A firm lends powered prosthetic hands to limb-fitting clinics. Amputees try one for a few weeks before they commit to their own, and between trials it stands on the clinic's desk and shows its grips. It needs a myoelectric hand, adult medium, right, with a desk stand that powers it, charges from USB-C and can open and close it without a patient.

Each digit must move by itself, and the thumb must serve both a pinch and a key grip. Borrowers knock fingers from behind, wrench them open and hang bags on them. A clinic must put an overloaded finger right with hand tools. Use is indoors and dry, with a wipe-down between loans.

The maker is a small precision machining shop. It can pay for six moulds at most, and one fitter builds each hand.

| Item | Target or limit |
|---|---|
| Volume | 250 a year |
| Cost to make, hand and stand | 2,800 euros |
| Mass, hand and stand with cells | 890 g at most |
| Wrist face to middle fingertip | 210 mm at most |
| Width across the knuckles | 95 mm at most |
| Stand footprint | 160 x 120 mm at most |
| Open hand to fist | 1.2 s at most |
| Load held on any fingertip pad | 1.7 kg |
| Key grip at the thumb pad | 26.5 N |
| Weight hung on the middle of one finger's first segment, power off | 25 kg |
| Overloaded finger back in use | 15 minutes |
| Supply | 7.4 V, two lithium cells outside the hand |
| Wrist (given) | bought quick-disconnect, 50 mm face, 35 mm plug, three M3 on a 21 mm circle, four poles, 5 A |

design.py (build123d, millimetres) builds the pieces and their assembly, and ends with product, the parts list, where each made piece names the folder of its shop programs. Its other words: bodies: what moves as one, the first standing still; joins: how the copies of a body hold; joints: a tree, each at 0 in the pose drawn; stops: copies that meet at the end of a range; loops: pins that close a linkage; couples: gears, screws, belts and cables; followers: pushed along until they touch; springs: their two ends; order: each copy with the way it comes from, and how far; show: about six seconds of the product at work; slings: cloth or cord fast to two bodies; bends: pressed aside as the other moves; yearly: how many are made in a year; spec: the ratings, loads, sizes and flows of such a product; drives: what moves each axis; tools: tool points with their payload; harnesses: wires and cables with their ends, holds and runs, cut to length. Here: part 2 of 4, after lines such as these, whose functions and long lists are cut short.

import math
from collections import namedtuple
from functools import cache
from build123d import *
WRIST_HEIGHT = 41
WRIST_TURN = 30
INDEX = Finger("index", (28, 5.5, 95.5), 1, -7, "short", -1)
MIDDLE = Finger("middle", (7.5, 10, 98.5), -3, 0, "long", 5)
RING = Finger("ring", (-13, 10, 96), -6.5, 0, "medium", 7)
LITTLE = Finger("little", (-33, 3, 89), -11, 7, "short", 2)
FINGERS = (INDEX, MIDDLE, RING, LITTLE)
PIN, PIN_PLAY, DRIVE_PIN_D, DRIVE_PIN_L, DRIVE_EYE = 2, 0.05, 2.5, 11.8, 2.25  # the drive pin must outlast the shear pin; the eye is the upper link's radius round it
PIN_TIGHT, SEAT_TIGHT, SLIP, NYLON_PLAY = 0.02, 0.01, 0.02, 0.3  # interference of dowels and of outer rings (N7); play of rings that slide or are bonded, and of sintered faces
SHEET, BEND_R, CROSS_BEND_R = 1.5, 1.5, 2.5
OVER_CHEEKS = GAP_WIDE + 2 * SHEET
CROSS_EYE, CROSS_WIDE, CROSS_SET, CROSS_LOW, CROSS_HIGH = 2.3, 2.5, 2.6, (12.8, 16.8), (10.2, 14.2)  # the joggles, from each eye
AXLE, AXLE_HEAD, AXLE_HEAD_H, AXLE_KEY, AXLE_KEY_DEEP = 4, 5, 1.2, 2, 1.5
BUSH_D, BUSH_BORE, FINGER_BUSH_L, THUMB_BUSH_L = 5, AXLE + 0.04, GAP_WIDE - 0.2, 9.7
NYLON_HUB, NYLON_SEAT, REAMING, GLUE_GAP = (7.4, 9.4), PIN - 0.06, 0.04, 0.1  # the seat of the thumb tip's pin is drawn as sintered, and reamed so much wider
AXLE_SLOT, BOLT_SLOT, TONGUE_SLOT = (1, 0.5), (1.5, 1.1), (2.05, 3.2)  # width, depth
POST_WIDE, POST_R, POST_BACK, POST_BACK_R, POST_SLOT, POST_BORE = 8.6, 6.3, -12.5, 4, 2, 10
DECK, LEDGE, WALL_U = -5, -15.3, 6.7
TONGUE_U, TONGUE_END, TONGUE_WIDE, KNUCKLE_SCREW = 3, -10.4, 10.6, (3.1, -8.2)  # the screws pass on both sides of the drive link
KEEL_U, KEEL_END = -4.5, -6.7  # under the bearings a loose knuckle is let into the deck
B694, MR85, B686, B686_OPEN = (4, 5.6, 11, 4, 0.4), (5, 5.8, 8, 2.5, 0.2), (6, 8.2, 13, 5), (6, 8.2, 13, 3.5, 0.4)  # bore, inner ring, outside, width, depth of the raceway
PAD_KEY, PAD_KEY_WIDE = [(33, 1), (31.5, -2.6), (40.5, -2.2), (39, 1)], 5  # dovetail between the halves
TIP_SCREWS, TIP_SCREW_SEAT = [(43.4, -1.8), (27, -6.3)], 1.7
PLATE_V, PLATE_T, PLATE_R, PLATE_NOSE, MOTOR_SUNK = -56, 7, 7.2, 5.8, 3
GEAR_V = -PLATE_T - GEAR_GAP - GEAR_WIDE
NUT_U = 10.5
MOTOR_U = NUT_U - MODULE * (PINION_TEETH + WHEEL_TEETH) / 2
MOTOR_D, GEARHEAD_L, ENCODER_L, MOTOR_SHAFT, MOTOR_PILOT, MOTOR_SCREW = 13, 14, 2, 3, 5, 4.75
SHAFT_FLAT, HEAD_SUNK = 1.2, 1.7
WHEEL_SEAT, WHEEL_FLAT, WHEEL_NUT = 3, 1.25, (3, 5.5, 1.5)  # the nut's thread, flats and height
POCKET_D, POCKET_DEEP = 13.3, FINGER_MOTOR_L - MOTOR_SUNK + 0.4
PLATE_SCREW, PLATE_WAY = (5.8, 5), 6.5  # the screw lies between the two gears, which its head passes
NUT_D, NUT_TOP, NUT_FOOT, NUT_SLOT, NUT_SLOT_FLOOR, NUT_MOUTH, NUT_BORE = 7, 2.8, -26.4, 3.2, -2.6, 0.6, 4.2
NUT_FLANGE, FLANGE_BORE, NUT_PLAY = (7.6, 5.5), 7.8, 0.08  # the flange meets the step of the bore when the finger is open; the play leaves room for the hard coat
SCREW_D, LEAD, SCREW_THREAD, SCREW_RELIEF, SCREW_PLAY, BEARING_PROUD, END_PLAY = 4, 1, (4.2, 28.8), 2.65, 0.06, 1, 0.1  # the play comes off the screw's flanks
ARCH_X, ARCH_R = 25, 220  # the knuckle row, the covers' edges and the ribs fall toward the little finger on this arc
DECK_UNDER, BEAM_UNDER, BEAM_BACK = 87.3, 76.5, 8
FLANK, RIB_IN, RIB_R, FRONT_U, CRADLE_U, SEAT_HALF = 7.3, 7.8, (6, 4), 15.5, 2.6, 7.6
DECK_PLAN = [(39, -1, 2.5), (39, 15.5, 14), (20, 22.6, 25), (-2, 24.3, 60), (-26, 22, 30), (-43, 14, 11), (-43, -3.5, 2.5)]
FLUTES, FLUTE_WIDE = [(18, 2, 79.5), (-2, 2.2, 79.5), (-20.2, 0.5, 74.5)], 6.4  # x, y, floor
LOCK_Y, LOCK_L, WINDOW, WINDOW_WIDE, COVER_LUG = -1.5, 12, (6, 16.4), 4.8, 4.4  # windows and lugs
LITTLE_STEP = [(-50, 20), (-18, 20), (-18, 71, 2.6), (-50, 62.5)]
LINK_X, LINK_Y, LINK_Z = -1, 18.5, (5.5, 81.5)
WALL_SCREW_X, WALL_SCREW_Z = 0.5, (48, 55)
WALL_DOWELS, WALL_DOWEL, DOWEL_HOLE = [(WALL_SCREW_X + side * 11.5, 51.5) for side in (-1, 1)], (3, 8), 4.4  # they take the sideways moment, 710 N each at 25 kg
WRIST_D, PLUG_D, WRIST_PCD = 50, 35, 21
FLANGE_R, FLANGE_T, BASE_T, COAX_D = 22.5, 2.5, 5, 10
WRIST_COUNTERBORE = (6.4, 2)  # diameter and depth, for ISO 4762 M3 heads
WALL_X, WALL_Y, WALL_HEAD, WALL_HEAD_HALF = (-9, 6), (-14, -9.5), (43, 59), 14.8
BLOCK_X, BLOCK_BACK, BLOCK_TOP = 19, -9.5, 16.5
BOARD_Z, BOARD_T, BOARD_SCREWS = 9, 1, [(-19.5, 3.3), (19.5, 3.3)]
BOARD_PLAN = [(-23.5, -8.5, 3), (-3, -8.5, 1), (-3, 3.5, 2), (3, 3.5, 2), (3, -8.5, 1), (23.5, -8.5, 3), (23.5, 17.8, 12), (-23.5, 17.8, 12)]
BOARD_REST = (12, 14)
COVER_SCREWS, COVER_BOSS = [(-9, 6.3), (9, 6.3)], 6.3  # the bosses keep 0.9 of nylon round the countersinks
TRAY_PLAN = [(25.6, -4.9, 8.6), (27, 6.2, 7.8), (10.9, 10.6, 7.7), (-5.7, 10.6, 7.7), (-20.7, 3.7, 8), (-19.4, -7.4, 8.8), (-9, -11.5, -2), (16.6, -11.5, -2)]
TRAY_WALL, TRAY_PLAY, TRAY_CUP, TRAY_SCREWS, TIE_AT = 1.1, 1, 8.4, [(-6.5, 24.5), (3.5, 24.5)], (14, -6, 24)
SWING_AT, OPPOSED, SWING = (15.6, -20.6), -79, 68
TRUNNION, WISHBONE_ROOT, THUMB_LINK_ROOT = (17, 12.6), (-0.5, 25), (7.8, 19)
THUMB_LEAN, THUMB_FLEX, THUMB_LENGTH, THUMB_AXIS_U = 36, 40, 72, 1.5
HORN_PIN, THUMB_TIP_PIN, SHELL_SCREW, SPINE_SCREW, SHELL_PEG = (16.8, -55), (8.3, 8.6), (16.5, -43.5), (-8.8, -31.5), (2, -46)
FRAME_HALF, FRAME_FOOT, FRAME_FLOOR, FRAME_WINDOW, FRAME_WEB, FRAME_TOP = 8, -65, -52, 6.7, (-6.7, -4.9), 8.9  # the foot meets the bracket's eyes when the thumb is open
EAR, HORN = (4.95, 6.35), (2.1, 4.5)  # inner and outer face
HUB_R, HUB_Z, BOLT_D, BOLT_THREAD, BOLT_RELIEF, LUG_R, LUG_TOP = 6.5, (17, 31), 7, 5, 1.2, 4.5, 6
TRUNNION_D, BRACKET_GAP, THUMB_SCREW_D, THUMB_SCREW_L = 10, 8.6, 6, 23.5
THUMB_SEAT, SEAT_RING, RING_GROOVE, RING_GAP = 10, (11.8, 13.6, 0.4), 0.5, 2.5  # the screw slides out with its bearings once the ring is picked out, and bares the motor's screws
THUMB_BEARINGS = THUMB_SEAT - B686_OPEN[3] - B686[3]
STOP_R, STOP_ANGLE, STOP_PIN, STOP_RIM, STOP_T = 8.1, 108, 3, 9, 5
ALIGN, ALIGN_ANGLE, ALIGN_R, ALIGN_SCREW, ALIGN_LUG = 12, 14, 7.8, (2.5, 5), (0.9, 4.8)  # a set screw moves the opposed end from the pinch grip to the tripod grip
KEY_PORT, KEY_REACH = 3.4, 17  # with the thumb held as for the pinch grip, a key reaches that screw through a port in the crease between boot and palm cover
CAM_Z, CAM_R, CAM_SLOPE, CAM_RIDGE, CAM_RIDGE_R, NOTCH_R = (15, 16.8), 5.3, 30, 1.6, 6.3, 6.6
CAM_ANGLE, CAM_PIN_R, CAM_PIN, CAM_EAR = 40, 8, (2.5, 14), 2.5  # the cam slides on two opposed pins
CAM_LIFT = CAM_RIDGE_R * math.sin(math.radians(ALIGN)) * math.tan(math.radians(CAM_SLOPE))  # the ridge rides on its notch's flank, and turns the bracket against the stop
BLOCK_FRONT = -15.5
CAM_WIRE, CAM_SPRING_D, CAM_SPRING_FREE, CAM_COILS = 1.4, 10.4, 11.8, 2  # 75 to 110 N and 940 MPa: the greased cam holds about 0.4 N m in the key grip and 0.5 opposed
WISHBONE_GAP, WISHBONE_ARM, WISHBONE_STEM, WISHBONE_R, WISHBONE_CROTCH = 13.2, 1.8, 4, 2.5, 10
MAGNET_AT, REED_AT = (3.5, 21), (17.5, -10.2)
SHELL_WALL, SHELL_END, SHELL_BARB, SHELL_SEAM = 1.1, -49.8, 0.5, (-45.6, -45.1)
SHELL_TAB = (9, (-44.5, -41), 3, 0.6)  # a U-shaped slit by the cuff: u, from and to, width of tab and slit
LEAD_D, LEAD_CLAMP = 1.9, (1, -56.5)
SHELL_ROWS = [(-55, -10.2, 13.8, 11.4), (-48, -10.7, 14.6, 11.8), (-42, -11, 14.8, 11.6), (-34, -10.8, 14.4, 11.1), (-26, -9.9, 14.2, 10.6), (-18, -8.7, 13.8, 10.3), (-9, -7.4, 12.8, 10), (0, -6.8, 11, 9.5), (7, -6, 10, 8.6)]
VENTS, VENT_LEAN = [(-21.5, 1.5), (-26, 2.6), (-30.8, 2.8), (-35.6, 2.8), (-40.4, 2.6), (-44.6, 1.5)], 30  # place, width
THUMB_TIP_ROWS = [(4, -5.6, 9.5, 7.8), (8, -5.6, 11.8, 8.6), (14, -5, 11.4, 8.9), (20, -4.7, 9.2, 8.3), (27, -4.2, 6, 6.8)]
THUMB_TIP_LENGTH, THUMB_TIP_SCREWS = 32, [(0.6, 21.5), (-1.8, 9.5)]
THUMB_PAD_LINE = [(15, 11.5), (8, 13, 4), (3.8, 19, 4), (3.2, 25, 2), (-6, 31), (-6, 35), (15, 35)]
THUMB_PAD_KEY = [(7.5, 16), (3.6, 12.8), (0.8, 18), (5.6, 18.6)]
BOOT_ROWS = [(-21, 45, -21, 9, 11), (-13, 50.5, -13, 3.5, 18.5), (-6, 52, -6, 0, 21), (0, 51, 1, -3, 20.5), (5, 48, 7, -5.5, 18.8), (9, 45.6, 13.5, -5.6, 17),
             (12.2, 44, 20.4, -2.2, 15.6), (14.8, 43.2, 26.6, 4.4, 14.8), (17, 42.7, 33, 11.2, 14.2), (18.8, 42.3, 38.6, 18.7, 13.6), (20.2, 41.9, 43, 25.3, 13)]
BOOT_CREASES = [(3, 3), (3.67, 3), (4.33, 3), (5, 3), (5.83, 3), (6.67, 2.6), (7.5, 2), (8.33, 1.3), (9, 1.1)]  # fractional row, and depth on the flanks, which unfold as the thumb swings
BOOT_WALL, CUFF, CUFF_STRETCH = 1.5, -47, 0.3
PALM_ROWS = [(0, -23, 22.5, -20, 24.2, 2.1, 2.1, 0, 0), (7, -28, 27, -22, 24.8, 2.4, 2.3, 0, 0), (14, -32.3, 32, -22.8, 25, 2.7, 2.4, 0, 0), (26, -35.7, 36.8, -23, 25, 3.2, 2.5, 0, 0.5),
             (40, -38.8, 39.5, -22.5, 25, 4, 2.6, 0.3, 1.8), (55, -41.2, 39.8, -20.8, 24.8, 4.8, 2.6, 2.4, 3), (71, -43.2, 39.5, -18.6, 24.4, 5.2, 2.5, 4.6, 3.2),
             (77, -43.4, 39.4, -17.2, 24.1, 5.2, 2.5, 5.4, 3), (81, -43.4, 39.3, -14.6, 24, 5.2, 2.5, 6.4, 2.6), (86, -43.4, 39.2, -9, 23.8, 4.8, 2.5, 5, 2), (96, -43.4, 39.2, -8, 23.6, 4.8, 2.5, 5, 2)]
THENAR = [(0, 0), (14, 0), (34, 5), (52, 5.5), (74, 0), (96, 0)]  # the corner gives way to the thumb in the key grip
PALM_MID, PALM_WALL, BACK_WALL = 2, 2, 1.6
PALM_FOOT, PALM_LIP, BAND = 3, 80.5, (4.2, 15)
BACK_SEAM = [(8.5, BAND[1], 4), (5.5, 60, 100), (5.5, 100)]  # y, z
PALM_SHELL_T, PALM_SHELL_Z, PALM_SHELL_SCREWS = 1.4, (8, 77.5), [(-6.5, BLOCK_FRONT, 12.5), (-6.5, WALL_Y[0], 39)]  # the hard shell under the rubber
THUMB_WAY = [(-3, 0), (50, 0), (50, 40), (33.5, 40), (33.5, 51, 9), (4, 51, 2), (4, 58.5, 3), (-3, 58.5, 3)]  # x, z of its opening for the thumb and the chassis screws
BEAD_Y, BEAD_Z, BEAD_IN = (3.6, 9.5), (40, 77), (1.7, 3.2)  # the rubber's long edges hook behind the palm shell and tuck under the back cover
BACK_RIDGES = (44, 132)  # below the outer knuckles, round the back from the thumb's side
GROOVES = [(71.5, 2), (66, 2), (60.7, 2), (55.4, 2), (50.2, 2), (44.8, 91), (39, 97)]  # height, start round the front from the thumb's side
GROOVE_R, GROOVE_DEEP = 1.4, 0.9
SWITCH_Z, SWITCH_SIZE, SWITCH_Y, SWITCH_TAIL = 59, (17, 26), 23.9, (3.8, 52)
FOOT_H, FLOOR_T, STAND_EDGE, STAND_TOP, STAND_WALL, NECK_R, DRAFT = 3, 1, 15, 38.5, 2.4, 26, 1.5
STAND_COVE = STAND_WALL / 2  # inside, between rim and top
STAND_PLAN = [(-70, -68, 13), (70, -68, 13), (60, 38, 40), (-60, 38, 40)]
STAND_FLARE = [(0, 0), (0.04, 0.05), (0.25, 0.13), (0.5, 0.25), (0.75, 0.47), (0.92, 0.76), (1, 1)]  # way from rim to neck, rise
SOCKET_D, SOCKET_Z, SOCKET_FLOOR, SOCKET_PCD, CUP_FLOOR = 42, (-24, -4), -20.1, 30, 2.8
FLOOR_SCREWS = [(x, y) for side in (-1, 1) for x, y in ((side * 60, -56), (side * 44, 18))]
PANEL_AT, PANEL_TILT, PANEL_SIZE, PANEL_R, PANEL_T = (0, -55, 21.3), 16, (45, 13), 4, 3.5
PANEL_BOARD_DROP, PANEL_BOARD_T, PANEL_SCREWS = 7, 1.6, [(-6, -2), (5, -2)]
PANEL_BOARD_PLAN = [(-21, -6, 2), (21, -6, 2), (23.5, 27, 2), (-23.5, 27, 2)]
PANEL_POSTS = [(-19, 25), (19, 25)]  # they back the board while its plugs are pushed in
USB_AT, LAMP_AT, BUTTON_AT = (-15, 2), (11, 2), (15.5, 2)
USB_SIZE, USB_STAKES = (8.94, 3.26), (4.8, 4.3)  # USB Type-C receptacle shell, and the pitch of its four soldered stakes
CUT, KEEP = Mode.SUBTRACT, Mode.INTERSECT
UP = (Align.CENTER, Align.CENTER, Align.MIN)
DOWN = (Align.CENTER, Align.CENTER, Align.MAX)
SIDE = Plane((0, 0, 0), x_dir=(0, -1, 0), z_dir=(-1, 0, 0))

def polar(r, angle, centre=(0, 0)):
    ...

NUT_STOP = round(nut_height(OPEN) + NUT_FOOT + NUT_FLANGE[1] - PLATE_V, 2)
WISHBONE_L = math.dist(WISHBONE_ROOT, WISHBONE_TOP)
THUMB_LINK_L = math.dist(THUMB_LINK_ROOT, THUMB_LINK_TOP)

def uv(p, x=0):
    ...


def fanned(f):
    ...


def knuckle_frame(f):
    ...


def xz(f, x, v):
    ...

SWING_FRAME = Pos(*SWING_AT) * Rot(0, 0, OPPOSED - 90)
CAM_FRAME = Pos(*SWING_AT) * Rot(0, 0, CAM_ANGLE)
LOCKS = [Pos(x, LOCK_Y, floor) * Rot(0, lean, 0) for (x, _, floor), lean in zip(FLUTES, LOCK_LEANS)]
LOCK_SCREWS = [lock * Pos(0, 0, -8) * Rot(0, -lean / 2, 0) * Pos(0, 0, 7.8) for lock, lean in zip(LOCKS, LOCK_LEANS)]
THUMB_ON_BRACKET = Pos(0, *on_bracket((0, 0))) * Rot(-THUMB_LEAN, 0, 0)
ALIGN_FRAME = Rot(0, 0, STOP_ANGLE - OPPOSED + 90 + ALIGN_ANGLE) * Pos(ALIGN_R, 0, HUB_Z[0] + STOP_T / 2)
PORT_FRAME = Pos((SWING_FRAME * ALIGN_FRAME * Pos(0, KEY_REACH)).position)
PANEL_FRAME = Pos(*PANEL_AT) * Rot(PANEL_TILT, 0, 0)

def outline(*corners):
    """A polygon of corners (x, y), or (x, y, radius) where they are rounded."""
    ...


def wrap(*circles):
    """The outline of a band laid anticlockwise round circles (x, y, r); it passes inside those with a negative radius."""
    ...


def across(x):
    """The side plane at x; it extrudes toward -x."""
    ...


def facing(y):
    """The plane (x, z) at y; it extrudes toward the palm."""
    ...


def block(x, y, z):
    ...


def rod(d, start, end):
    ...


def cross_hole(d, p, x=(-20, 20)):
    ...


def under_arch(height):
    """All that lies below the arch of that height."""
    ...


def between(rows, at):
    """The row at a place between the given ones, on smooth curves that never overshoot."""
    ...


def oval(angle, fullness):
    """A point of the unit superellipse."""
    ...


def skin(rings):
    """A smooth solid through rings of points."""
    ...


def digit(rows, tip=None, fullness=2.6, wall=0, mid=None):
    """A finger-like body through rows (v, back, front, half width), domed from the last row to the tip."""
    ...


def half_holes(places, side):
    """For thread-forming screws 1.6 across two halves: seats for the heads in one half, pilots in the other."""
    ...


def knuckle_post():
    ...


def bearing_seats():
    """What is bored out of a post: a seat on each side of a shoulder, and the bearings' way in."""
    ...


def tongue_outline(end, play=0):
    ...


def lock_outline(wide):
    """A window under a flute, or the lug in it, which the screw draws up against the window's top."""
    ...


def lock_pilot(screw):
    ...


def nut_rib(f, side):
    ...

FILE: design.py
def make_main_chassis():
    deck = lambda f, x, r=0: (*xz(f, x, DECK), r)
    top = [deck(INDEX, 14), deck(INDEX, -10, 2.1), deck(MIDDLE, 6.5, 1.5), deck(MIDDLE, -8, 1.5), deck(RING, 10, 2.1), deck(RING, -7, 1.5), deck(LITTLE, 10.3, 2.1), deck(LITTLE, -14)]
    zones = [50] + [x for x, _, _ in FLUTES] + [-50]
    front = MIDDLE.at[1] - FRONT_U
    with BuildPart() as chassis:
        # knuckle deck
        extrude(facing(30) * outline(*top, (-47, 60), (43, 60)), 45)
        extrude(outline(*DECK_PLAN, (0, DECK_PLAN[-1][1]), (0, DECK_PLAN[0][1])), 110, mode=KEEP)
        add(under_arch(DECK_UNDER), mode=CUT)
        # body, with a rib round each outer nut and a boss for the chassis link
        extrude(facing(BEAM_BACK) * outline(deck(INDEX, FLANK), *top[1:-1], deck(LITTLE, -FLANK), xz(LITTLE, -FLANK, PLATE_V - 3), xz(INDEX, FLANK, PLATE_V - 3)), BEAM_BACK - front)
        add([nut_rib(INDEX, 1), nut_rib(LITTLE, -1)])
        extrude(facing(LINK_Y) * wrap((LINK_X, LINK_Z[1], 3), (LINK_X + 5.7, LINK_Z[1] + 2.3, -2.6), (LINK_X + 8.5, 87.5, 0), (LINK_X - 8.5, 86, 0), (LINK_X - 5.7, LINK_Z[1] + 1, -2.6)), LINK_Y - BEAM_BACK)
        # the back steps down to the motors' cradles
        for f, x in ((MIDDLE, (-50, 50)), (INDEX, (zones[1], 50))):
            add(block(x, (f.at[1] - CRADLE_U, 30), (20, 90)) & under_arch(BEAM_UNDER), mode=CUT)
        extrude(facing(LITTLE.at[1] - CRADLE_U) * outline(*LITTLE_STEP), -15, mode=CUT)
        for f, right, left in zip(FINGERS, zones, zones[1:]):
            add(block((left, right), (-20, f.at[1] - WALL_U), (60, 110)) & fanned(f) * block((-30, 30), (-30, 30), (LEDGE, 20)), mode=CUT)
            add(fanned(f) * block((-SEAT_HALF if f in (MIDDLE, RING) else -11, SEAT_HALF if f is MIDDLE else 11), (-30, 30), (PLATE_V - 20, PLATE_V)), mode=CUT)
            with Locations(knuckle_frame(f) * Pos(0, 0, PLATE_V)):
                with Locations((0, -NUT_U)):
                    Cylinder(NUT_D / 2, LEDGE - PLATE_V + 2, align=UP, mode=CUT)
                    Cylinder(FLANGE_BORE / 2, NUT_STOP, align=UP, mode=CUT)
                    Cylinder(MR85[2] / 2, BEARING_PROUD + 0.5, align=UP, mode=CUT)
                    Cone(MR85[2] / 2 + 0.2, MR85[2] / 2, 0.2, align=UP, mode=CUT)
                with Locations((0, -MOTOR_U)):
                    Cylinder(POCKET_D / 2, POCKET_DEEP, align=UP, mode=CUT)
                with Locations(*[(side * PLATE_SCREW[0], -PLATE_SCREW[1]) for side in (-1, 1)]):
                    Cylinder(0.8, 6, align=UP, mode=CUT)
        for x, y, floor in FLUTES:
            extrude(Plane.XY.offset(floor) * wrap((x, y, FLUTE_WIDE / 2), (x, -20, FLUTE_WIDE / 2)), 30, mode=CUT)
        for lock, screw in zip(LOCKS, LOCK_SCREWS):
            extrude(lock * (Plane.XZ * lock_outline(WINDOW_WIDE)), 15, both=True, mode=CUT)
            add(screw * rod(2.2, (0, 0, 0), (0, 0, -WINDOW[0] - 1)), mode=CUT)
            with Locations(screw * Pos(0, 0, -1.24)):
                Cone(1, 3.3, 2.3, align=UP, mode=CUT)
        add([knuckle_frame(f) * knuckle_post() for f in (INDEX, LITTLE)])
        add([knuckle_frame(f) * bearing_seats() for f in (INDEX, LITTLE)], mode=CUT)
        for f in (MIDDLE, RING):
            extrude(fanned(f) * (facing(-TONGUE_U) * tongue_outline(TONGUE_END, 0.03)), 5, mode=CUT)
            extrude(fanned(f) * (facing(0.2 - KEEL_U) * tongue_outline(KEEL_END, 0.03)), WALL_U - KEEL_U, mode=CUT)
            add([fanned(f) * rod(1.6, (side * KNUCKLE_SCREW[0], -TONGUE_U, KNUCKLE_SCREW[1]), (side * KNUCKLE_SCREW[0], 5 - TONGUE_U, KNUCKLE_SCREW[1])) for side in (-1, 1)], mode=CUT)
        # pad for the rear chassis
        extrude(facing(front) * wrap((*WALL_DOWELS[0], 3), (WALL_SCREW_X, WALL_SCREW_Z[0], 3.5), (*WALL_DOWELS[1], 3), (WALL_SCREW_X, WALL_SCREW_Z[1], 3.5)), front - WALL_Y[1])
        add([rod(WALL_DOWEL[0] + PIN_TIGHT, (x, WALL_Y[1], z), (x, WALL_Y[1] + DOWEL_HOLE, z)) for x, z in WALL_DOWELS], mode=CUT)
        add([rod(3, (WALL_SCREW_X, WALL_Y[1], z), (WALL_SCREW_X, WALL_Y[1] + 7.5, z)) for z in WALL_SCREW_Z], mode=CUT)
        add(rod(3, (LINK_X, LINK_Y, LINK_Z[1]), (LINK_X, LINK_Y - 5.5, LINK_Z[1])), mode=CUT)
    return chassis.part


def thumb_lug(grow=0):
    """Plan of what the rear chassis carries in front of the wrist."""
    x, y = SWING_AT
    return wrap((x, y, LUG_R + grow), (BLOCK_X + grow, BLOCK_BACK, 0), (WALL_X[0], BLOCK_BACK, 0), (WALL_X[0], BLOCK_FRONT - grow, 0), (3, BLOCK_FRONT - 6.5, grow - 6.5))


def cam_outline(grow=0):
    return wrap((CAM_PIN_R, 0, CAM_EAR + grow), (0, 0, CAM_R + grow), (-CAM_PIN_R, 0, CAM_EAR + grow), (0, 0, CAM_R + grow))


def cam_seat():
    """The two ears of the rear chassis that carry the cam's pins."""
    near, far = ((*polar(side * CAM_PIN_R, CAM_ANGLE, SWING_AT), CAM_EAR) for side in (-1, 1))
    plan = wrap(near, (*SWING_AT, CAM_R), far, (BLOCK_X + 5.7, BLOCK_BACK + 1.3, -5.2), (*BOARD_SCREWS[1], 2.7), (0, BLOCK_FRONT, 0), (3, BLOCK_FRONT - 5.3, -5.3))
    return Solid.extrude(Pos(0, 0, FLANGE_T) * plan, (0, 0, LUG_TOP - FLANGE_T)) - block((-30, 30), (BLOCK_BACK, 30), (BASE_T, LUG_TOP))


def make_rear_chassis():
    corner = BOARD_REST[0] - 1
    with BuildPart() as chassis:
        Cylinder(FLANGE_R, FLANGE_T, align=UP)
        extrude(wrap((*BOARD_SCREWS[0], 2.7), (-12, BLOCK_FRONT + 4, 4), (10, BLOCK_FRONT, 0), (BLOCK_X, BLOCK_BACK, 0), (*BOARD_SCREWS[1], 2.7), (corner, LINK_Y - 1, 1), (-corner, LINK_Y - 1, 1)), BASE_T)
        extrude(thumb_lug(), LUG_TOP)
        add(cam_seat())
        # wall up to the main chassis; the block beside it carries the stop pin
        (left, right), (neck, top), head = WALL_X, WALL_HEAD, [WALL_SCREW_X + side * WALL_HEAD_HALF for side in (-1, 1)]
        extrude(facing(WALL_Y[1]) * outline((left - 3, 1), (right + 3, 1), (right + 3, BLOCK_TOP), (right, BLOCK_TOP, 2.6), (right, neck, 3), (head[1], neck + 5, 3), (head[1], top, 5),
                                            (head[0], top, 5), (head[0], neck + 5, 3), (left, neck, 3), (left, BASE_T, 2.6), (left - 3, BASE_T)), WALL_Y[1] - WALL_Y[0])
        extrude(facing(BLOCK_BACK) * outline((left - 3, 1), (BLOCK_X, 1), (BLOCK_X, BLOCK_TOP), (left, BLOCK_TOP), (left, BASE_T, 2.6), (left - 3, BASE_T)), BLOCK_BACK - BLOCK_FRONT)
        extrude(CAM_FRAME * Pos(0, 0, LUG_TOP) * cam_outline(0.3), BLOCK_TOP, mode=CUT)
        add([CAM_FRAME * rod(CAM_PIN[0] - PIN_TIGHT, (side * CAM_PIN_R, 0, 0), (side * CAM_PIN_R, 0, LUG_TOP)) for side in (-1, 1)], mode=CUT)
        add([rod(WALL_DOWEL[0] - PIN_TIGHT, (x, -20, z), (x, 0, z)) for x, z in WALL_DOWELS] + [rod(2, (x, y, z), (x, 0, z)) for x, y, z in PALM_SHELL_SCREWS], mode=CUT)
        extrude(outline(*[(side * BOARD_REST[0], y, 1) for side in (1, -1) for y in (BOARD_REST[1], LINK_Y)[::side]]), BOARD_Z)
        with Locations(*BOARD_SCREWS):
            Cylinder(2.5, BOARD_Z, align=UP)
            with Locations((0, 0, BOARD_Z)):
                Hole(1, 5.4)
        Hole(COAX_D / 2)
        with Locations((0, 0, BASE_T)):
            with PolarLocations(WRIST_PCD / 2, 3, 90):
                Cylinder(1.7, BASE_T, align=DOWN, mode=CUT)
                Cylinder(WRIST_COUNTERBORE[0] / 2, WRIST_COUNTERBORE[1], align=DOWN, mode=CUT)
        with Locations(SWING_AT):
            Cylinder(BOLT_THREAD / 2, LUG_TOP, align=UP, mode=CUT)
        with Locations((*polar(STOP_R, STOP_ANGLE, SWING_AT), BLOCK_TOP)):
            Cylinder((STOP_PIN - PIN_TIGHT) / 2, BLOCK_TOP, align=DOWN, mode=CUT)
        for z in WALL_SCREW_Z:
            add([rod(3.4, (WALL_SCREW_X, -20, z), (WALL_SCREW_X, 0, z)), rod(6, (WALL_SCREW_X, -20, z), (WALL_SCREW_X, WALL_Y[1] - 2.5, z))], mode=CUT)
        add([rod(2.4, (x, -20, z), (x, 0, z)) for x, z in TRAY_SCREWS], mode=CUT)
        add([rod(d, (x, LINK_Y, z), (x, 11.9, z)) for d, (x, z) in ((3, (LINK_X, LINK_Z[0])), *((2, p) for p in COVER_SCREWS))], mode=CUT)
    return chassis.part


def chassis_link_outline():
    span = LINK_Z[1] - LINK_Z[0]
    return wrap((0, 0, 2.9), (5.5, 3, -3), (5.5, span - 3, -3), (0, span, 2.9), (-5.5, span - 3, -3), (-5.5, 3, -3))


def make_chassis_link():
    with BuildPart() as link:
        extrude(chassis_link_outline(), SHEET)
        with Locations((0, 0), (0, LINK_Z[1] - LINK_Z[0])):
            Hole(1.6)
    return link.part


def make_gear_cover():
    rim, floor = PLATE_V - PLATE_T - 0.3, PLATE_V + GEAR_V - TRAY_PLAY
    cups = lambda wall, up_to: [knuckle_frame(f) * rod(TRAY_CUP + 2 * wall, (0, -NUT_U, floor - WHEEL_NUT[2] - 0.5 - wall), (0, -NUT_U, up_to)) for f in FINGERS]
    bottom = lambda v: [xz(LITTLE, -14, v), xz(LITTLE, 7.5, v), xz(RING, -4, v), xz(MIDDLE, 3, v - 1), xz(INDEX, -7.5, v), xz(INDEX, 14, v)]
    top = [xz(INDEX, 14, rim), xz(INDEX, -9, rim), xz(MIDDLE, 5, rim), xz(MIDDLE, -7, rim), xz(RING, 8, rim), xz(RING, -5, rim), xz(LITTLE, 9, rim), xz(LITTLE, -14, rim)]
    with BuildPart() as cover:
        extrude(wrap(*TRAY_PLAN), 50)
        extrude(Plane.XZ * outline(*bottom(floor - TRAY_WALL), *top), 25, both=True, mode=KEEP)
        add(cups(TRAY_WALL, floor))
        # foot, with a cheek on each side of the rear chassis' wall
        add(block((WALL_X[0] - 1.4, WALL_X[1] + 1.4), (WALL_Y[1] - 3, WALL_Y[1] + 6.5), (TRAY_SCREWS[0][1] - 2.8, 32)))
        add(block((WALL_X[0] - 0.1, WALL_X[1] + 0.1), WALL_Y, (0, 50)), mode=CUT)
        with Locations(TIE_AT):  # eye for the tie of the thumb's lead
            add(block((-2.7, 2.7), (-3, -1.4), (-1, 7.5)) - block((-1.5, 1.5), (-4, 0), (1, 2.5)))
        with BuildPart(mode=CUT):
            with BuildSketch():
                add(wrap(*TRAY_PLAN))
                offset(amount=-TRAY_WALL)
            extrude(amount=50)
            extrude(Plane.XZ * outline(*bottom(floor), (45, 55), (-40, 55)), 25, both=True, mode=KEEP)
            add(cups(0, rim))
        add([rod(1.75, (x, WALL_Y[1], z), (x, WALL_Y[1] + 7, z)) for x, z in TRAY_SCREWS], mode=CUT)
    return cover.part


def make_main_board():
    with BuildPart() as board:
        extrude(outline(*BOARD_PLAN), BOARD_T)
        with Locations(*BOARD_SCREWS):
            Hole(1.1)
    return board.part


def make_wrist_plug():
    """Hand side of the quick-disconnect wrist: plate, ratchet ring, ball cage and coaxial bushing."""
    r = PLUG_D / 2
    with BuildPart() as plug:
        revolve(Plane.XZ * outline((0, 3), (COAX_D / 2 - 0.5, 3), (COAX_D / 2 - 0.03, 2.5), (COAX_D / 2 - 0.03, 0), (WRIST_D / 2, 0, 0.5), (WRIST_D / 2, -1.8, 0.5), (r + 1, -1.8), (r + 1, SOCKET_Z[1]), (r, SOCKET_Z[1]), (r, -7.5), (r - 1, -7.5),
                                   (r - 1, -8.5), (r, -8.5), (r, -10.3), (r - 0.5, -10.3), (r - 0.5, -10.7), (r, -10.7), (r, -19), (r - 1, -20), (4, -20), (4, -8), (0, -8)))
        with Locations((0, 0, -13.5)):
            with PolarLocations(r - 0.4, 20):
                Sphere(1.25, rotation=(0, 0, 180))
        with PolarLocations(WRIST_PCD / 2, 3, 90):
            Cylinder(1.5, 6.5, align=DOWN, mode=CUT)
    return plug.part


def make_wrist_socket():
    r = PLUG_D / 2 + 0.05
    with BuildPart() as socket:
        revolve(Plane.XZ * outline((0, SOCKET_Z[0]), (SOCKET_D / 2 - 0.5, SOCKET_Z[0]), (SOCKET_D / 2, SOCKET_Z[0] + 0.5), (SOCKET_D / 2, SOCKET_Z[1]), (r, SOCKET_Z[1]), (r, -12.3), (r + 0.9, -12.3), (r + 0.9, -14.7), (r, -14.7),
                                   (r, SOCKET_FLOOR), (3.95, SOCKET_FLOOR), (3.95, -8.5), (0, -8.5)))
        with Locations((0, 0, SOCKET_Z[0])):
            with PolarLocations(SOCKET_PCD / 2, 3, 90):
                Cylinder(1.5, SOCKET_FLOOR - SOCKET_Z[0], align=UP, mode=CUT)
    return socket.part


# ======== Thumb

def flank(depth):
    """Half the width of the cam's ridge, or of its notch, so far below the apex."""
    return depth / math.tan(math.radians(CAM_SLOPE))


def make_thumb_bracket():
    low, high = HUB_Z
    pin = [STOP_ANGLE - OPPOSED + 90 - a for a in (SWING, -ALIGN)]  # where the stop pin stands at both ends
    with BuildPart() as bracket:
        extrude(Plane.YZ * wrap((-HUB_R, low, 0), (HUB_R + 0.5, low - 2.1, -2.1), (*TRUNNION, THUMB_LENGTH + FRAME_FOOT), (15, 25, -4), (4, high - 3, 3), (-HUB_R, high, 0)), HUB_R, both=True)
        extrude(wrap((0, 0, HUB_R), (0, 40, HUB_R)), 40, mode=KEEP)
        with BuildSketch(Plane.XY.offset(low)):  # stop rim, notched for the pin, with a lug for the alignment screw
            Circle(STOP_RIM)
            add(outline((0, 0), polar(20, pin[0] - 27), polar(20, sum(pin) / 2), polar(20, pin[1] + 12)), mode=KEEP)
            add(outline((3, ALIGN_LUG[0]), (ALIGN_R + 2, ALIGN_LUG[0]), (ALIGN_R + 2, ALIGN_LUG[1], 0.5), (3, ALIGN_LUG[1])).rotate(Axis.Z, ALIGN_FRAME.orientation.Z))
            SlotArc(Edge.make_three_point_arc(*[polar(STOP_R, a) for a in (pin[0], sum(pin) / 2, pin[1])]), STOP_PIN + 0.04, mode=CUT)
        extrude(amount=STOP_T)
        extrude(outline((-BRACKET_GAP / 2, 5, 2.1), (BRACKET_GAP / 2, 5, 2.1), (BRACKET_GAP / 2, 40), (-BRACKET_GAP / 2, 40)), 40, mode=CUT)
        Hole(BOLT_D / 2)
        add(ALIGN_FRAME * rod(ALIGN_SCREW[0], (0, 0, 0), (0, ALIGN_LUG[1], 0)), mode=CUT)
        for angle in (ALIGN, -SWING):
            with BuildSketch(Plane.XY.offset(low)):  # notch for the cam's ridge
                SlotCenterToCenter(2 * NOTCH_R, 2 * flank(CAM_RIDGE), rotation=90 + CAM_ANGLE + angle - OPPOSED)
            extrude(amount=CAM_RIDGE - 0.05, taper=90 - CAM_SLOPE, mode=CUT)
        add(cross_hole(TRUNNION_D, (-TRUNNION[0], TRUNNION[1])), mode=CUT)
        add([cross_hole(PIN - PIN_TIGHT, (-r, z)) for r, z in (THUMB_LINK_ROOT, WISHBONE_ROOT)], mode=CUT)
        add(cross_hole(3.1, (-MAGNET_AT[0], MAGNET_AT[1]), (-HUB_R, 2 - HUB_R)), mode=CUT)
    return bracket.part


def swing_bolt_profile():
    r, t, head = BOLT_D / 2 - 0.02, BOLT_THREAD / 2, HUB_Z[1] + 0.02
    return [(0, head + 2.2), (4, head + 2.2), (4.5, head + 1.7), (4.5, head), (r, head), (r, LUG_TOP), (t - 0.55, LUG_TOP), (t - 0.55, LUG_TOP - BOLT_RELIEF), (t, LUG_TOP - BOLT_RELIEF), (t, 0.8), (t - 0.5, 0.3), (0, 0.3)]


def make_swing_bolt():
    with BuildPart() as bolt:
        revolve(Plane.XZ * outline(*swing_bolt_profile()))
        with Locations((0, 0, swing_bolt_profile()[0][1])):
            Box(10, *BOLT_SLOT, align=DOWN, mode=CUT)
    return bolt.part


def make_swing_cam():
    (low, high), apex = CAM_Z, HUB_Z[0] + CAM_RIDGE
    with BuildPart() as cam:
        extrude(Plane.XY.offset(low) * cam_outline(), high - low)
        extrude(Plane.YZ * outline((-flank(apex - high), high), (flank(apex - high), high), (0, apex)), CAM_RIDGE_R, both=True)
        add(block((-9, 9), (-9, 9), (high + CAM_RIDGE, 30)), mode=CUT)
        Hole(BOLT_D / 2 + 0.15, HUB_Z[1])
        with GridLocations(2 * CAM_PIN_R, 1, 2, 1):
            Hole((CAM_PIN[0] + 0.15) / 2, HUB_Z[1])
    return cam.part


def make_cam_spring():
    with BuildPart() as spring:
        Cylinder(CAM_SPRING_D / 2, CAM_Z[0] - CAM_LIFT - LUG_TOP, align=UP)
        Hole(CAM_SPRING_D / 2 - CAM_WIRE)
    return spring.part


def trunnion_profile():
    r = TRUNNION_D / 2 - 0.03
    return [(0, -HUB_R), (r - 0.4, -HUB_R), (r, 0.4 - HUB_R), (r, HUB_R - 0.4), (r - 0.4, HUB_R), (0, HUB_R)]


def make_trunnion_nut():
    with BuildPart() as nut:
        revolve(Plane.XZ * outline(*trunnion_profile()))
        add(cross_hole(THUMB_SCREW_D, (0, 0)), mode=CUT)
    return nut.part


def make_wishbone():
    inner, outer, stem = WISHBONE_GAP / 2, WISHBONE_GAP / 2 + WISHBONE_ARM, WISHBONE_STEM / 2
    half = [(inner, WISHBONE_CROTCH, 2.1), (inner, -5), (outer, -5), (outer, WISHBONE_CROTCH + 2, 4), (stem, WISHBONE_CROTCH + 3.6, 2.1), (stem, 25)]
    with BuildPart() as wishbone:
        extrude(SIDE * outline(*[(side * WISHBONE_R, v, 2) for side in (1, -1) for v in (-WISHBONE_R, WISHBONE_L + WISHBONE_R)[::side]]), outer, both=True)
        extrude(Plane.XZ * outline(*half, *[(-x, *rest) for x, *rest in half[::-1]]), 5, both=True, mode=KEEP)
        add([cross_hole(PIN + PIN_PLAY, (0, v)) for v in (0, WISHBONE_L)], mode=CUT)
    return wishbone.part


def thumb_link_outline():
    span, bow, half = THUMB_LINK_L, -1.1, CROSS_WIDE / 2
    return wrap((0, 0, CROSS_EYE), (half + 3, 3.4, -3), (half - 10, 32, 10), (bow + half + 10, 40, -10), (bow + half + 10, span - 9, -10), (0, span, CROSS_EYE), (bow - half + 10, 40, 10), (-half - 10, 32, -10), (-half - 3, 3.4, -3))


def make_thumb_link():
    with BuildPart() as link:
        extrude(SIDE * thumb_link_outline(), SHEET / 2, both=True)
        add([cross_hole(PIN + PIN_PLAY, (0, v)) for v in (0, THUMB_LINK_L)], mode=CUT)
    return link.part


def make_thumb_frame():
    axis, half = THUMB_AXIS_U, FRAME_HALF
    with BuildPart() as frame:
        # bearing block, two side bars up to the tip joint, and the horns for the wishbone
        extrude(Plane.XY.offset(FRAME_FOOT) * outline((-half, -FRAME_TOP, 3), (half, -FRAME_TOP, 3), (half, half - axis, 5), (-half, half - axis, 5)), FRAME_FLOOR - FRAME_FOOT)
        extrude(SIDE * wrap((-1.5, FRAME_FLOOR, 0), (6, FRAME_FLOOR, 0), (0, 0, 3.8)), half, both=True)
        add(block((-FRAME_WINDOW, FRAME_WINDOW), (-9, 9), (FRAME_FLOOR, FRAME_WEB[0])), mode=CUT)
        add([block(x, (-9, 9), (FRAME_WEB[1], 9)) for x in ((-EAR[0], EAR[0]), (EAR[1], 9), (-9, -EAR[1]))], mode=CUT)
        for x in (HORN[1], -HORN[0]):
            extrude(across(x) * wrap((FRAME_TOP - 0.5, FRAME_FOOT + 5.5, 0), (*HORN_PIN, 2.6), (FRAME_TOP - 0.5, FRAME_FLOOR, 0)), HORN[1] - HORN[0])
        with Locations(Pos(0, -axis, FRAME_FOOT) * Rot(180, 0, 0)):
            CounterBoreHole(MOTOR_PILOT / 2, (B686[2] + SLIP) / 2, THUMB_SEAT, FRAME_FLOOR - FRAME_FOOT)
            Hole(4.5, THUMB_SEAT + 0.2)
            with Locations((0, 0, -THUMB_BEARINGS)):
                Cylinder(SEAT_RING[1] / 2, RING_GROOVE, align=UP, mode=CUT)
            with Locations((-MOTOR_SCREW, 0), (MOTOR_SCREW, 0)):
                CounterBoreHole(0.9, 1.6, THUMB_SEAT + HEAD_SUNK, FRAME_FLOOR - FRAME_FOOT)
        add([cross_hole(AXLE, (0, 0)), cross_hole(PIN - PIN_TIGHT, HORN_PIN), cross_hole(PIN, SHELL_PEG)], mode=CUT)
    return frame.part


def thumb_screw_profile():
    """(r, z) from the frame's foot."""
    r, journal, top = THUMB_SCREW_D / 2, (B686[0] - SLIP) / 2, THUMB_SEAT - 0.2
    return [(0, top), (r - 0.3, top), (journal, top - 0.5), (journal, THUMB_BEARINGS), (4, THUMB_BEARINGS), (4, -1), (r - 0.65, -1), (r - 0.65, -3), (r, -3), (r, 0.6 - THUMB_SCREW_L), (r - 0.6, -THUMB_SCREW_L), (0, -THUMB_SCREW_L)]


def make_thumb_screw():
    with BuildPart() as screw:
        revolve(Plane.XZ * outline(*thumb_screw_profile()))
        with Locations((0, 0, thumb_screw_profile()[0][1])):
            Box(8, *TONGUE_SLOT, align=DOWN, mode=CUT)  # slot for the motor's tongue
    return screw.part

@cache
def thumb_skin(wall=0):
    return digit(SHELL_ROWS, wall=wall, mid=THUMB_AXIS_U)


def cuff_section(v, grow):
    """The shell's section under the boot's cuff, grown all round and laid at v."""
    back, front, half = between(SHELL_ROWS, CUFF - BOOT_WALL)
    ring = [(c * (half + grow), -THUMB_AXIS_U - s * (abs((front if s > 0 else back) - THUMB_AXIS_U) + grow), v) for c, s in (oval(a, 2.6) for a in range(234, 594, 18))]
    return Face(Wire([Edge.make_spline([Vector(*p) for p in ring[::-1]], periodic=True)]))


@cache
def thumb_shell():
    with BuildPart() as shell:
        add(thumb_skin())
        add(block((-15, 15), (-20, 20), SHELL_SEAM) - thumb_skin(0.3), mode=CUT)
        extrude(SIDE * wrap((*SHELL_SCREW, 2.4), (12, SHELL_SCREW[1], 3.2)), 3.8, both=True)  # lug for the screw
        extrude(cuff_section(CUFF - BOOT_WALL, SHELL_BARB), -2)  # barb behind the boot's cuff
        with BuildPart(mode=CUT):
            add(thumb_skin(SHELL_WALL))
            for side in (-1, 1):  # bosses on the frame's ears and side bars
                add([cross_hole(9, (0, 0), (side * EAR[1], side * 14)), cross_hole(4.5, SHELL_PEG, (side * FRAME_HALF, side * 14))], mode=CUT)
            extrude(SIDE * outline((-2.8, -25), (5.2, -25), (4.3, FRAME_WEB[1] + 0.2), (-3.8, FRAME_WEB[1] + 0.2)), FRAME_HALF + 0.1, both=True)
        add([cross_hole(PIN - 0.2, SHELL_PEG, (side * (FRAME_WINDOW + 0.1), side * 9)) for side in (-1, 1)])
        extrude(SIDE * wrap((-20, SHELL_END, 0), (20, SHELL_END, 0), (20, -12, 0), (12, -5, -4.2), (0, 0, 4.8), (-9, -9, 0), (-20, -9, 0)), 15, both=True, mode=KEEP)
        extrude(Plane.XZ * outline((-EAR[0], 9), (-EAR[0], -8, 3), (EAR[0], -8, 3), (EAR[0], 9)), -15, mode=CUT)
        add(block((-1.3, 1.3), (-13.8, 0), (SHELL_END - 2, SHELL_SCREW[1] + 1.5)), mode=CUT)
        extrude(Plane.XZ * wrap((0, 0, 1.3), (0, -20, 1.3)), 20, mode=CUT)  # the tip's link comes out here
        for v, wide in VENTS:
            with BuildSketch(across(-1.5), across(15)):
                with Locations((between(SHELL_ROWS, v)[0] + 0.5, v)):
                    SlotOverall(6 + 3.4 * wide, wide, rotation=-VENT_LEAN)
            extrude(amount=13.5, mode=CUT)
        u, (root, end), wide, slit = SHELL_TAB
        with BuildSketch(SIDE):
            add(wrap((u, root, wide / 2 + slit), (u, end, wide / 2 + slit)))
            add(wrap((u, root, wide / 2), (u, end, wide / 2)), mode=CUT)
            split(bisect_by=Plane.ZX.offset(root))
        extrude(amount=15, both=True, mode=CUT)
        add(cross_hole(3.2, SPINE_SCREW, (-TIP_SCREW_SEAT, 4.4)))  # boss for the screw in the middle vent
        add(cross_hole(AXLE + NYLON_PLAY, (0, 0)), mode=CUT)
        add([cross_hole(AXLE_HEAD + 0.6, (0, 0), (side * OVER_CHEEKS / 2, side * 14)) for side in (-1, 1)], mode=CUT)
    return shell.part


def make_thumb_shell(side):
    with BuildPart() as half:
        add(thumb_shell())
        add(block((0, side * 20), (-30, 30), (-62, 20)), mode=KEEP)
        add(half_holes([SHELL_SCREW, SPINE_SCREW], side), mode=CUT)
        if side < 0:  # a tongue clamps the thumb's lead on the frame
            with BuildPart():
                extrude(across(-FRAME_HALF) * wrap((*LEAD_CLAMP, 2.2), (SHELL_PEG[0], SHELL_END - 0.3, 2.2)), 2.8)
                with Locations(uv(LEAD_CLAMP, -FRAME_HALF - LEAD_D / 2)):
                    Cylinder(LEAD_D / 2 + 0.05, 8, rotation=(90 + THUMB_LEAN, 0, 0), mode=CUT)
    return half.part


@cache
def thumb_tip_skin():
    return digit(THUMB_TIP_ROWS, THUMB_TIP_LENGTH)


def make_thumb_tip(side):
    with BuildPart() as half:
        add(thumb_tip_skin())
        extrude(SIDE * outline((-9, 5.3), (12.5, 5.3, 4), (12.5, 40), (-9, 40)), 12, both=True, mode=KEEP)
        extrude(SIDE * wrap((0, 0, 4.5), (6.6, 3.6, -2), (6, 8, 0), (-4.8, 8, 0)), (POST_WIDE - NYLON_PLAY) / 2, both=True)
        add(cross_hole(NYLON_HUB[0], (0, 0), (-NYLON_HUB[1] / 2, NYLON_HUB[1] / 2)))
        extrude(SIDE * outline((5, 0), (15, 0), (15, 11.4), (5, 11.4, 2.5)), SHEET / 2 + 0.25, both=True, mode=CUT)
        extrude(SIDE * outline(*THUMB_PAD_LINE), 12, both=True, mode=CUT)
        extrude(SIDE * outline(*THUMB_PAD_KEY), PAD_KEY_WIDE, both=True, mode=CUT)
        add([cross_hole(BUSH_D + GLUE_GAP, (0, 0)), cross_hole(NYLON_SEAT, THUMB_TIP_PIN)], mode=CUT)
        add(block((0, side * 12), (-20, 20), (-10, 40)), mode=KEEP)
        add(half_holes(THUMB_TIP_SCREWS, side), mode=CUT)
    return half.part


def make_thumb_pad():
    with BuildPart() as pad:
        add(thumb_tip_skin())
        extrude(SIDE * outline(*THUMB_PAD_LINE), 12, both=True, mode=KEEP)
        extrude(SIDE * outline(*THUMB_PAD_KEY), PAD_KEY_WIDE, both=True)
    return pad.part


# ======== Covers

def arch_drop(x):
    return ARCH_R - math.sqrt(ARCH_R ** 2 - (x - ARCH_X) ** 2)


def palm_point(z, angle, inset=0):
    """A point of the palm's skin; the angle runs from the thumb's side round the back."""
    x0, x1, _, back, full_front, full_back, _, _ = between(PALM_ROWS, z)
    behind = angle % 360 < 180
    c, s = oval(angle, full_back if behind else full_front)
    x = (x0 + x1) / 2 + c * ((x1 - x0) / 2 - inset)
    _, _, front, _, _, _, hollow, fall = between(PALM_ROWS, min(z + arch_drop(x) * z / PALM_LIP, PALM_ROWS[-1][0]))
    deep = back - PALM_MID if behind else PALM_MID - front - hollow * math.cos(c * math.pi / 2) ** 2 - fall * c - between(THENAR, z)[0] * max(c, 0) ** 2
    return Vector(x, PALM_MID + s * (deep - inset), z)


@cache
def palm_skin(inset=0, skirt=0):
    """The palm's body, less an inset all round and a further one under the rubber band."""
    more = lambda height: between([(0, skirt), (BAND[1] + 3, skirt), (BAND[1] + 12, 0), (100, 0)], height)[0]
    return skin([[palm_point(h, a, inset + more(h)) for a in range(70, 430, 10)] for h in range(0, PALM_ROWS[-1][0] + 1, 3)])


def groove(height, start):
    """The cutter of one groove; it rises out of the skin at both ends."""
    count, rings = round((178 - start) / 4), []
    for k in range(count + 1):
        angle = -start - (178 - start) * k / count
        z = height - arch_drop(palm_point(height, angle).X)
        way = palm_point(z, angle + 1) - palm_point(z, angle - 1)
        out, lift = Vector(way.Y, -way.X).normalized(), GROOVE_R - GROOVE_DEEP if 0 < k < count else GROOVE_R + 0.4
        rings.append([palm_point(z, angle) + out * (lift + c) + Vector(0, 0, s) for c, s in (polar(GROOVE_R, a) for a in range(180, 540, 45))])
    return skin(rings)


@cache
def boot_skin(inset=0):
    rows, rings = [(k, *row) for k, row in enumerate(BOOT_ROWS)], []
    for step in range(0 if not inset else 1, 6 * (len(rows) - 1) + 1):
        r1, z1, r0, z0, half = between(rows, step / 6)
        at, deep = min(BOOT_CREASES, key=lambda crease: abs(step / 6 - crease[0]))
        crease = math.exp(-((step / 6 - at) / 0.19) ** 2)
        low, high = Vector(0, r0, z0), Vector(0, r1, z1)
        centre = low + (high - low) * between([(0, 0.5), (5, 0.5), (len(rows) - 1, 0.39)], step / 6)[0]
        ring = []
        for angle in range(255, 615, 15):
            c, s = oval(angle, between([(0, 2.2), (3, 2.3), (len(rows) - 1, 2.6)], step / 6)[0])
            sunk = inset + crease * (1.1 + (deep - 1.1) * c ** 2 - 0.8 * max(s, 0) ** 2 * (step > 24))
            reach = (high if s > 0 else low) - centre
            ring.append(centre + Vector(c * (half - sunk), 0, 0) + reach * (abs(s) * (1 - sunk / reach.length)))
        rings.append(ring)
    return SWING_FRAME * skin(rings)


def beyond_cuff(inset=0):
    return SWING_FRAME * THUMB_ON_BRACKET * block((-25, 25), (-21, 25), (CUFF - inset, CUFF + 15))


@cache
def boot_room():
    """What the boot's core forms: the inside, the groove for the shell's barb, and the cuff, which is stretched round the shell."""
    thumb = SWING_FRAME * THUMB_ON_BRACKET
    with BuildPart() as room:
        add(boot_skin(BOOT_WALL))
        add(beyond_cuff(BOOT_WALL), mode=CUT)
        extrude(thumb * cuff_section(CUFF - BOOT_WALL + 0.1, SHELL_BARB - CUFF_STRETCH), -1.6)
        extrude(thumb * cuff_section(CUFF - BOOT_WALL - 0.2, -CUFF_STRETCH), 8)
    return room.part


def back_opening(grow=0):
    with BuildPart() as opening:
        extrude(Plane.YZ * outline(*[(y - grow, z - grow, *r) for y, z, *r in BACK_SEAM], (60, 100), (60, BAND[1] - grow)), 60, both=True)
    return opening.part


@cache
def palm_room():
    """What the palm cover's core forms: the inside, and the neck through the lip that hugs the chassis."""
    front = [(f.at[0] + x, f.at[1] - FRONT_U - 0.1, r) for f, x, r in ((LITTLE, -4.4, 3), (LITTLE, 12, 3), (RING, -7, 1), (MIDDLE, 11, 1), (INDEX, -8.4, 3), (INDEX, 7.1, 3))]
    with BuildPart() as room:
        extrude(Plane.XY.offset(60) * outline(*front, (35.1, 12), (-37.4, 12)), 60)
        add(under_arch(PALM_LIP - 4), mode=CUT)
        add(palm_skin(PALM_WALL) & under_arch(PALM_LIP - 2.5))
        add(block((-39.2, 35.3), (-3.5, 12), (72, 120)) - under_arch(PALM_LIP - 3))
    return room.part


@cache
def palm_outside():
    """The palm cover before it is hollowed."""
    with BuildPart() as cover:
        add(palm_skin())
        for height, start in GROOVES:
            add(groove(height, start), mode=CUT)
        add(under_arch(DECK_UNDER - 0.05), mode=KEEP)
        add([block((-50, 50), (-50, 50), (-5, PALM_FOOT)), block((-17, 17), (8, 50), (0, BAND[0])), back_opening()], mode=CUT)
        add(block((-36, 34), (-30, 30), (60, 100)) - under_arch(PALM_LIP), mode=CUT)
        add([boot_skin(BOOT_WALL + 0.5), cam_seat()], mode=CUT)
        add(PORT_FRAME * rod(KEY_PORT, (0, -4, 0), (0, 4, 0)), mode=CUT)
        extrude(thumb_lug(0.4), BLOCK_TOP, mode=CUT)
    return cover.part


@cache
def palm_beads():
    with BuildPart() as beads:
        add(block((-50, 50), BEAD_Y, (BEAD_Z[0], 90)) & under_arch(BEAD_Z[1]))
        add(palm_skin(BEAD_IN[0]), mode=KEEP)
        add(palm_skin(BEAD_IN[1]), mode=CUT)
    return beads.part


def make_palm_cover():
    with BuildPart() as cover:
        add(palm_outside())
        add(palm_room(), mode=CUT)
        add(palm_beads())
    return cover.part


def make_palm_shell():
    """Backs the rubber palm, and leads the grip into the chassis by a rib on each nut's housing."""
    with BuildPart() as shell:
        add(block((-50, 50), (-50, BEAD_Y[0]), (PALM_SHELL_Z[0], 90)) & under_arch(PALM_SHELL_Z[1]))
        extrude(Plane.XZ * outline(*THUMB_WAY), 50, both=True, mode=CUT)
        add(palm_skin(PALM_WALL + 0.02), mode=KEEP)
        with BuildPart(mode=CUT):
            add(palm_skin(PALM_WALL + PALM_SHELL_T))
            add([fanned(f) * block((-PALM_SHELL_T / 2, PALM_SHELL_T / 2), (-40, -FRONT_U), (PLATE_V + 1 if f is LITTLE else -35, LEDGE)) for f in FINGERS], mode=CUT)
            add([rod(6.6, (x, y, z), (x, -30, z)) for x, y, z in PALM_SHELL_SCREWS], mode=CUT)
            extrude(LOCKS[1] * (facing(3) * lock_outline(COVER_LUG)), 25, mode=CUT)
        add([lock_pilot(LOCK_SCREWS[1]), Pos(0.1, -0.05) * nut_rib(INDEX, 1)], mode=CUT)
        add(block((-17, 17), WALL_Y, (WALL_HEAD[0], WALL_HEAD[1] + 0.5)), mode=CUT)  # it lies on the head of the wall
        with Locations(*[Pos(x, y - 2.4, z) * Rot(90, 0, 0) for x, y, z in PALM_SHELL_SCREWS]):
            CounterSinkHole(1.1, 2.25, 9, 90)
    return shell.part


@cache
def boot_outside():
    with BuildPart() as boot:
        add(boot_skin())
        add(palm_skin(), mode=CUT)
        add([beyond_cuff(), rod(WRIST_D + 3, (0, 0, -12), (0, 0, 0.3)), rod(2 * FLANGE_R + 0.6, (0, 0, -1), (0, 0, PALM_FOOT))], mode=CUT)
        extrude(Plane.XY.offset(-1) * thumb_lug(0.3), LUG_TOP + 1.3, mode=CUT)
        add(PORT_FRAME * Rot(0, 0, OPPOSED) * rod(KEY_PORT, (0, -6, 0), (0, 4, 0)), mode=CUT)
    return boot.part


def make_thumb_boot():
    with BuildPart() as boot:
        add(boot_outside())
        add(boot_room(), mode=CUT)
    return boot.part


def make_back_cover():
    with BuildPart() as cover:
        add(palm_skin() & back_opening(-0.1))
        add(palm_skin(PALM_WALL + 0.02) & block((-40, 40), (BACK_SEAM[0][0] + 1, 40), (PALM_FOOT, BAND[1] + 3)))  # skirt under the rubber band
        for angle in BACK_RIDGES:
            top = DECK_UNDER + 1 - arch_drop(palm_point(PALM_LIP, angle).X)
            start, end = (palm_point(z, angle, 2.4) for z in (top, top - 13))
            add(Solid.make_cone(3.3, 2.1, 13, Plane(start, x_dir=(end - start).cross(Vector(1, 0, 0)), z_dir=end - start)))
        add(under_arch(DECK_UNDER - 0.1), mode=KEEP)
        with BuildPart(mode=CUT):
            add(palm_skin(BACK_WALL, 1.5))
            add([rod(COVER_BOSS, (x, LINK_Y, z), (x, 30, z)) for x, z in COVER_SCREWS], mode=CUT)
            for lock in LOCKS[::2]:
                extrude(lock * (facing(-3) * lock_outline(COVER_LUG)), -32, mode=CUT)
            with BuildSketch(facing(SWITCH_Y - 1.2)):  # floor of the switch's recess
                with Locations((LINK_X, SWITCH_Z)):
                    Ellipse(SWITCH_SIZE[0] / 2 + 1.5, SWITCH_SIZE[1] / 2 + 1.5)
            extrude(amount=-3, mode=CUT)
        for lock, screw in zip(LOCKS[::2], LOCK_SCREWS[::2]):  # the lugs reach forward between the motors
            extrude(lock * (facing(-3) * lock_outline(COVER_LUG)), -15)
            add(lock_pilot(screw), mode=CUT)
        with Locations(*[Pos(x, LINK_Y + 2.4, z) * Rot(-90, 0, 0) for x, z in COVER_SCREWS]):
            CounterSinkHole(1.1, 2.25, 4, 90)
        with BuildSketch(facing(SWITCH_Y)):
            with Locations((LINK_X, SWITCH_Z)):
                Ellipse(SWITCH_SIZE[0] / 2 + 0.3, SWITCH_SIZE[1] / 2 + 0.3)
        extrude(amount=-3, mode=CUT)
        add(rod(6.4, (LINK_X, LINK_Y, LINK_Z[0]), (LINK_X, LINK_Y + SHEET + 1.8, LINK_Z[0])), mode=CUT)
        with Locations((SWITCH_TAIL[0], SWITCH_Y, SWITCH_TAIL[1])):
            Box(3.6, 5, 2.4, mode=CUT)
    return cover.part


def make_membrane_switch():
    with BuildPart() as switch:
        with BuildSketch():
            Ellipse(SWITCH_SIZE[0] / 2, SWITCH_SIZE[1] / 2)
        extrude(amount=0.8)
        with Locations((0, 0, 0.8)):
            Cone(5.5, 4.5, 0.4, align=UP)
        with BuildSketch():  # embossed rays round the key
            with PolarLocations(9, 8, 22.5):
                Rectangle(9, 0.6)
            Ellipse(SWITCH_SIZE[0] / 2 - 0.8, SWITCH_SIZE[1] / 2 - 0.8, mode=KEEP)
        extrude(amount=1)
    return switch.part


# ======== Stand

def stand_plan(inset=0):
    with BuildSketch() as plan:
        add(outline(*STAND_PLAN))
        if inset:
            offset(amount=-inset)
    return plan.sketch.face()


@cache
def mound(inset=0):
    """The stand's body: an upright rim, and a top that flares up to the wrist."""
    rim = stand_plan(-1).outer_wire()
    edge, rings = [rim @ (k / 60) for k in range(60)], []
    for k in range(17):
        way = k / 16
        z = STAND_EDGE + (STAND_TOP - STAND_EDGE) * between(STAND_FLARE, way)[0] - inset
        rings.append([p * (1 - way) + p.normalized() * ((NECK_R - inset / 2) * way) + Vector(0, 0, z) for p in edge])
    with BuildPart() as body:
        add(skin(rings))
        add(block((-80, 80), (-80, 50), (0, STAND_EDGE - inset)))
        extrude(Plane.XY.offset(FOOT_H) * stand_plan(inset), STAND_TOP, taper=DRAFT, mode=KEEP)
    return body.part


def stand_outside():
    """What the mould's cavity forms."""
    with BuildPart() as stand:
        add(mound())
        with BuildSketch(Plane.XY.offset(WRIST_HEIGHT + SOCKET_Z[0])):
            Circle(SOCKET_D / 2 + 0.15)
        extrude(amount=25, taper=-DRAFT, mode=CUT)
        with BuildSketch(Plane(PANEL_FRAME).offset(-PANEL_T)):
            with Locations((0, -0.2)):
                RectangleRounded(PANEL_SIZE[0] + 0.4, PANEL_SIZE[1] + 0.8, PANEL_R)
        extrude(amount=8, dir=(0, 0, 1), mode=CUT)
    return stand.part


def stand_room():
    """What the mould's core forms."""
    seat = WRIST_HEIGHT + SOCKET_Z[0]
    with BuildPart() as room:
        add(mound(STAND_WALL))
        flare = room.faces().filter_by(GeomType.BSPLINE)[0]
        fillet([edge for edge in flare.edges() if edge.bounding_box().max.Z < STAND_TOP / 2], STAND_COVE)
        with BuildSketch(Plane.XY.offset(seat - CUP_FLOOR)):  # cup for the wrist
            Circle(SOCKET_D / 2 + STAND_WALL)
        with BuildSketch(Plane.XY.offset(FOOT_H + FLOOR_T)):
            with Locations(*FLOOR_SCREWS):
                Circle(2.6)
        extrude(amount=25, taper=-DRAFT, mode=CUT)
        with BuildSketch(Plane(PANEL_FRAME).offset(-PANEL_T - 2)):  # frame under the panel
            with Locations((0, -0.7)):
                RectangleRounded(PANEL_SIZE[0] + 4, PANEL_SIZE[1] + 4, PANEL_R + 1)
        extrude(amount=8, dir=(0, 0, 1), mode=CUT)
        with BuildSketch(Plane(PANEL_FRAME).offset(-PANEL_T)):
            RectangleRounded(PANEL_SIZE[0] - 3, PANEL_SIZE[1] - 3, PANEL_R - 1.5)
        extrude(amount=4, dir=(0, 0, -1))
        board = PANEL_FRAME * block((-30, 30), (0, 40), (-20, -PANEL_BOARD_DROP))
        add([Pos((PANEL_FRAME * Pos(*at, -PANEL_BOARD_DROP - 1)).position) * Cone(1.2, 1.6, 15, align=UP, mode=Mode.PRIVATE) - board for at in PANEL_POSTS], mode=CUT)
        with Locations((0, 0, seat)):
            Cylinder(7, 4, align=DOWN)
            with PolarLocations(SOCKET_PCD / 2, 3, 90 + WRIST_TURN):
                Cylinder(1.7, 4, align=DOWN)
        with Locations(*[(x, y, FOOT_H + 0.5) for x, y in FLOOR_SCREWS]):
            Cone(0.925, 0.825, 9.5, align=UP)
    return room.part


def make_stand():
    with BuildPart() as stand:
        add(stand_outside())
        add(stand_room(), mode=CUT)
    return stand.part


def make_stand_floor():
    with BuildPart() as floor:
        extrude(stand_plan(STAND_WALL + 0.3), FLOOR_T, dir=(0, 0, 1))
        with Locations(*FLOOR_SCREWS):
            Hole(1.25)
    return floor.part


def make_panel():
    with BuildPart() as panel:
        with BuildSketch():
            RectangleRounded(*PANEL_SIZE, PANEL_R)
        extrude(amount=-PANEL_T)
        fillet(panel.faces().sort_by(Axis.Z)[-1].edges(), 2)
        with Locations(*[(x, y, -PANEL_BOARD_DROP) for x, y in PANEL_SCREWS]):
            Cylinder(2.5, 4, align=UP)
            Cylinder(0.875, 5.6, align=UP, mode=CUT)
        with BuildSketch():
            with Locations(USB_AT):
                RectangleRounded(USB_SIZE[0] + 0.5, USB_SIZE[1] + 0.5, 1.5)
            with Locations(LAMP_AT, BUTTON_AT):
                Circle(1.25)
        extrude(amount=-4, mode=CUT)
    return panel.part


def make_panel_board():
    with BuildPart() as board:
        extrude(outline(*PANEL_BOARD_PLAN), PANEL_BOARD_T)
        with Locations(*PANEL_SCREWS):
            Hole(1.2)
        with Locations(USB_AT):
            with GridLocations(*USB_STAKES, 2, 2):
                Hole(0.35)
    return board.part


def make_usb_socket():
    with BuildPart() as socket:
        with BuildSketch():
            RectangleRounded(*USB_SIZE, 1.3)
        extrude(amount=PANEL_BOARD_DROP)
        with BuildSketch(Plane.XY.offset(0.8)):
            RectangleRounded(8.34, 2.56, 1.1)
        extrude(amount=PANEL_BOARD_DROP, mode=CUT)
        Box(6.7, 0.7, PANEL_BOARD_DROP - 1, align=UP)
        with GridLocations(USB_STAKES[0], 1, 2, 1):
            Box(1, USB_STAKES[1] + 0.6, 0.7, align=UP)
        with GridLocations(*USB_STAKES, 2, 2):
            Box(0.5, 0.3, PANEL_BOARD_T, align=DOWN)
    return socket.part
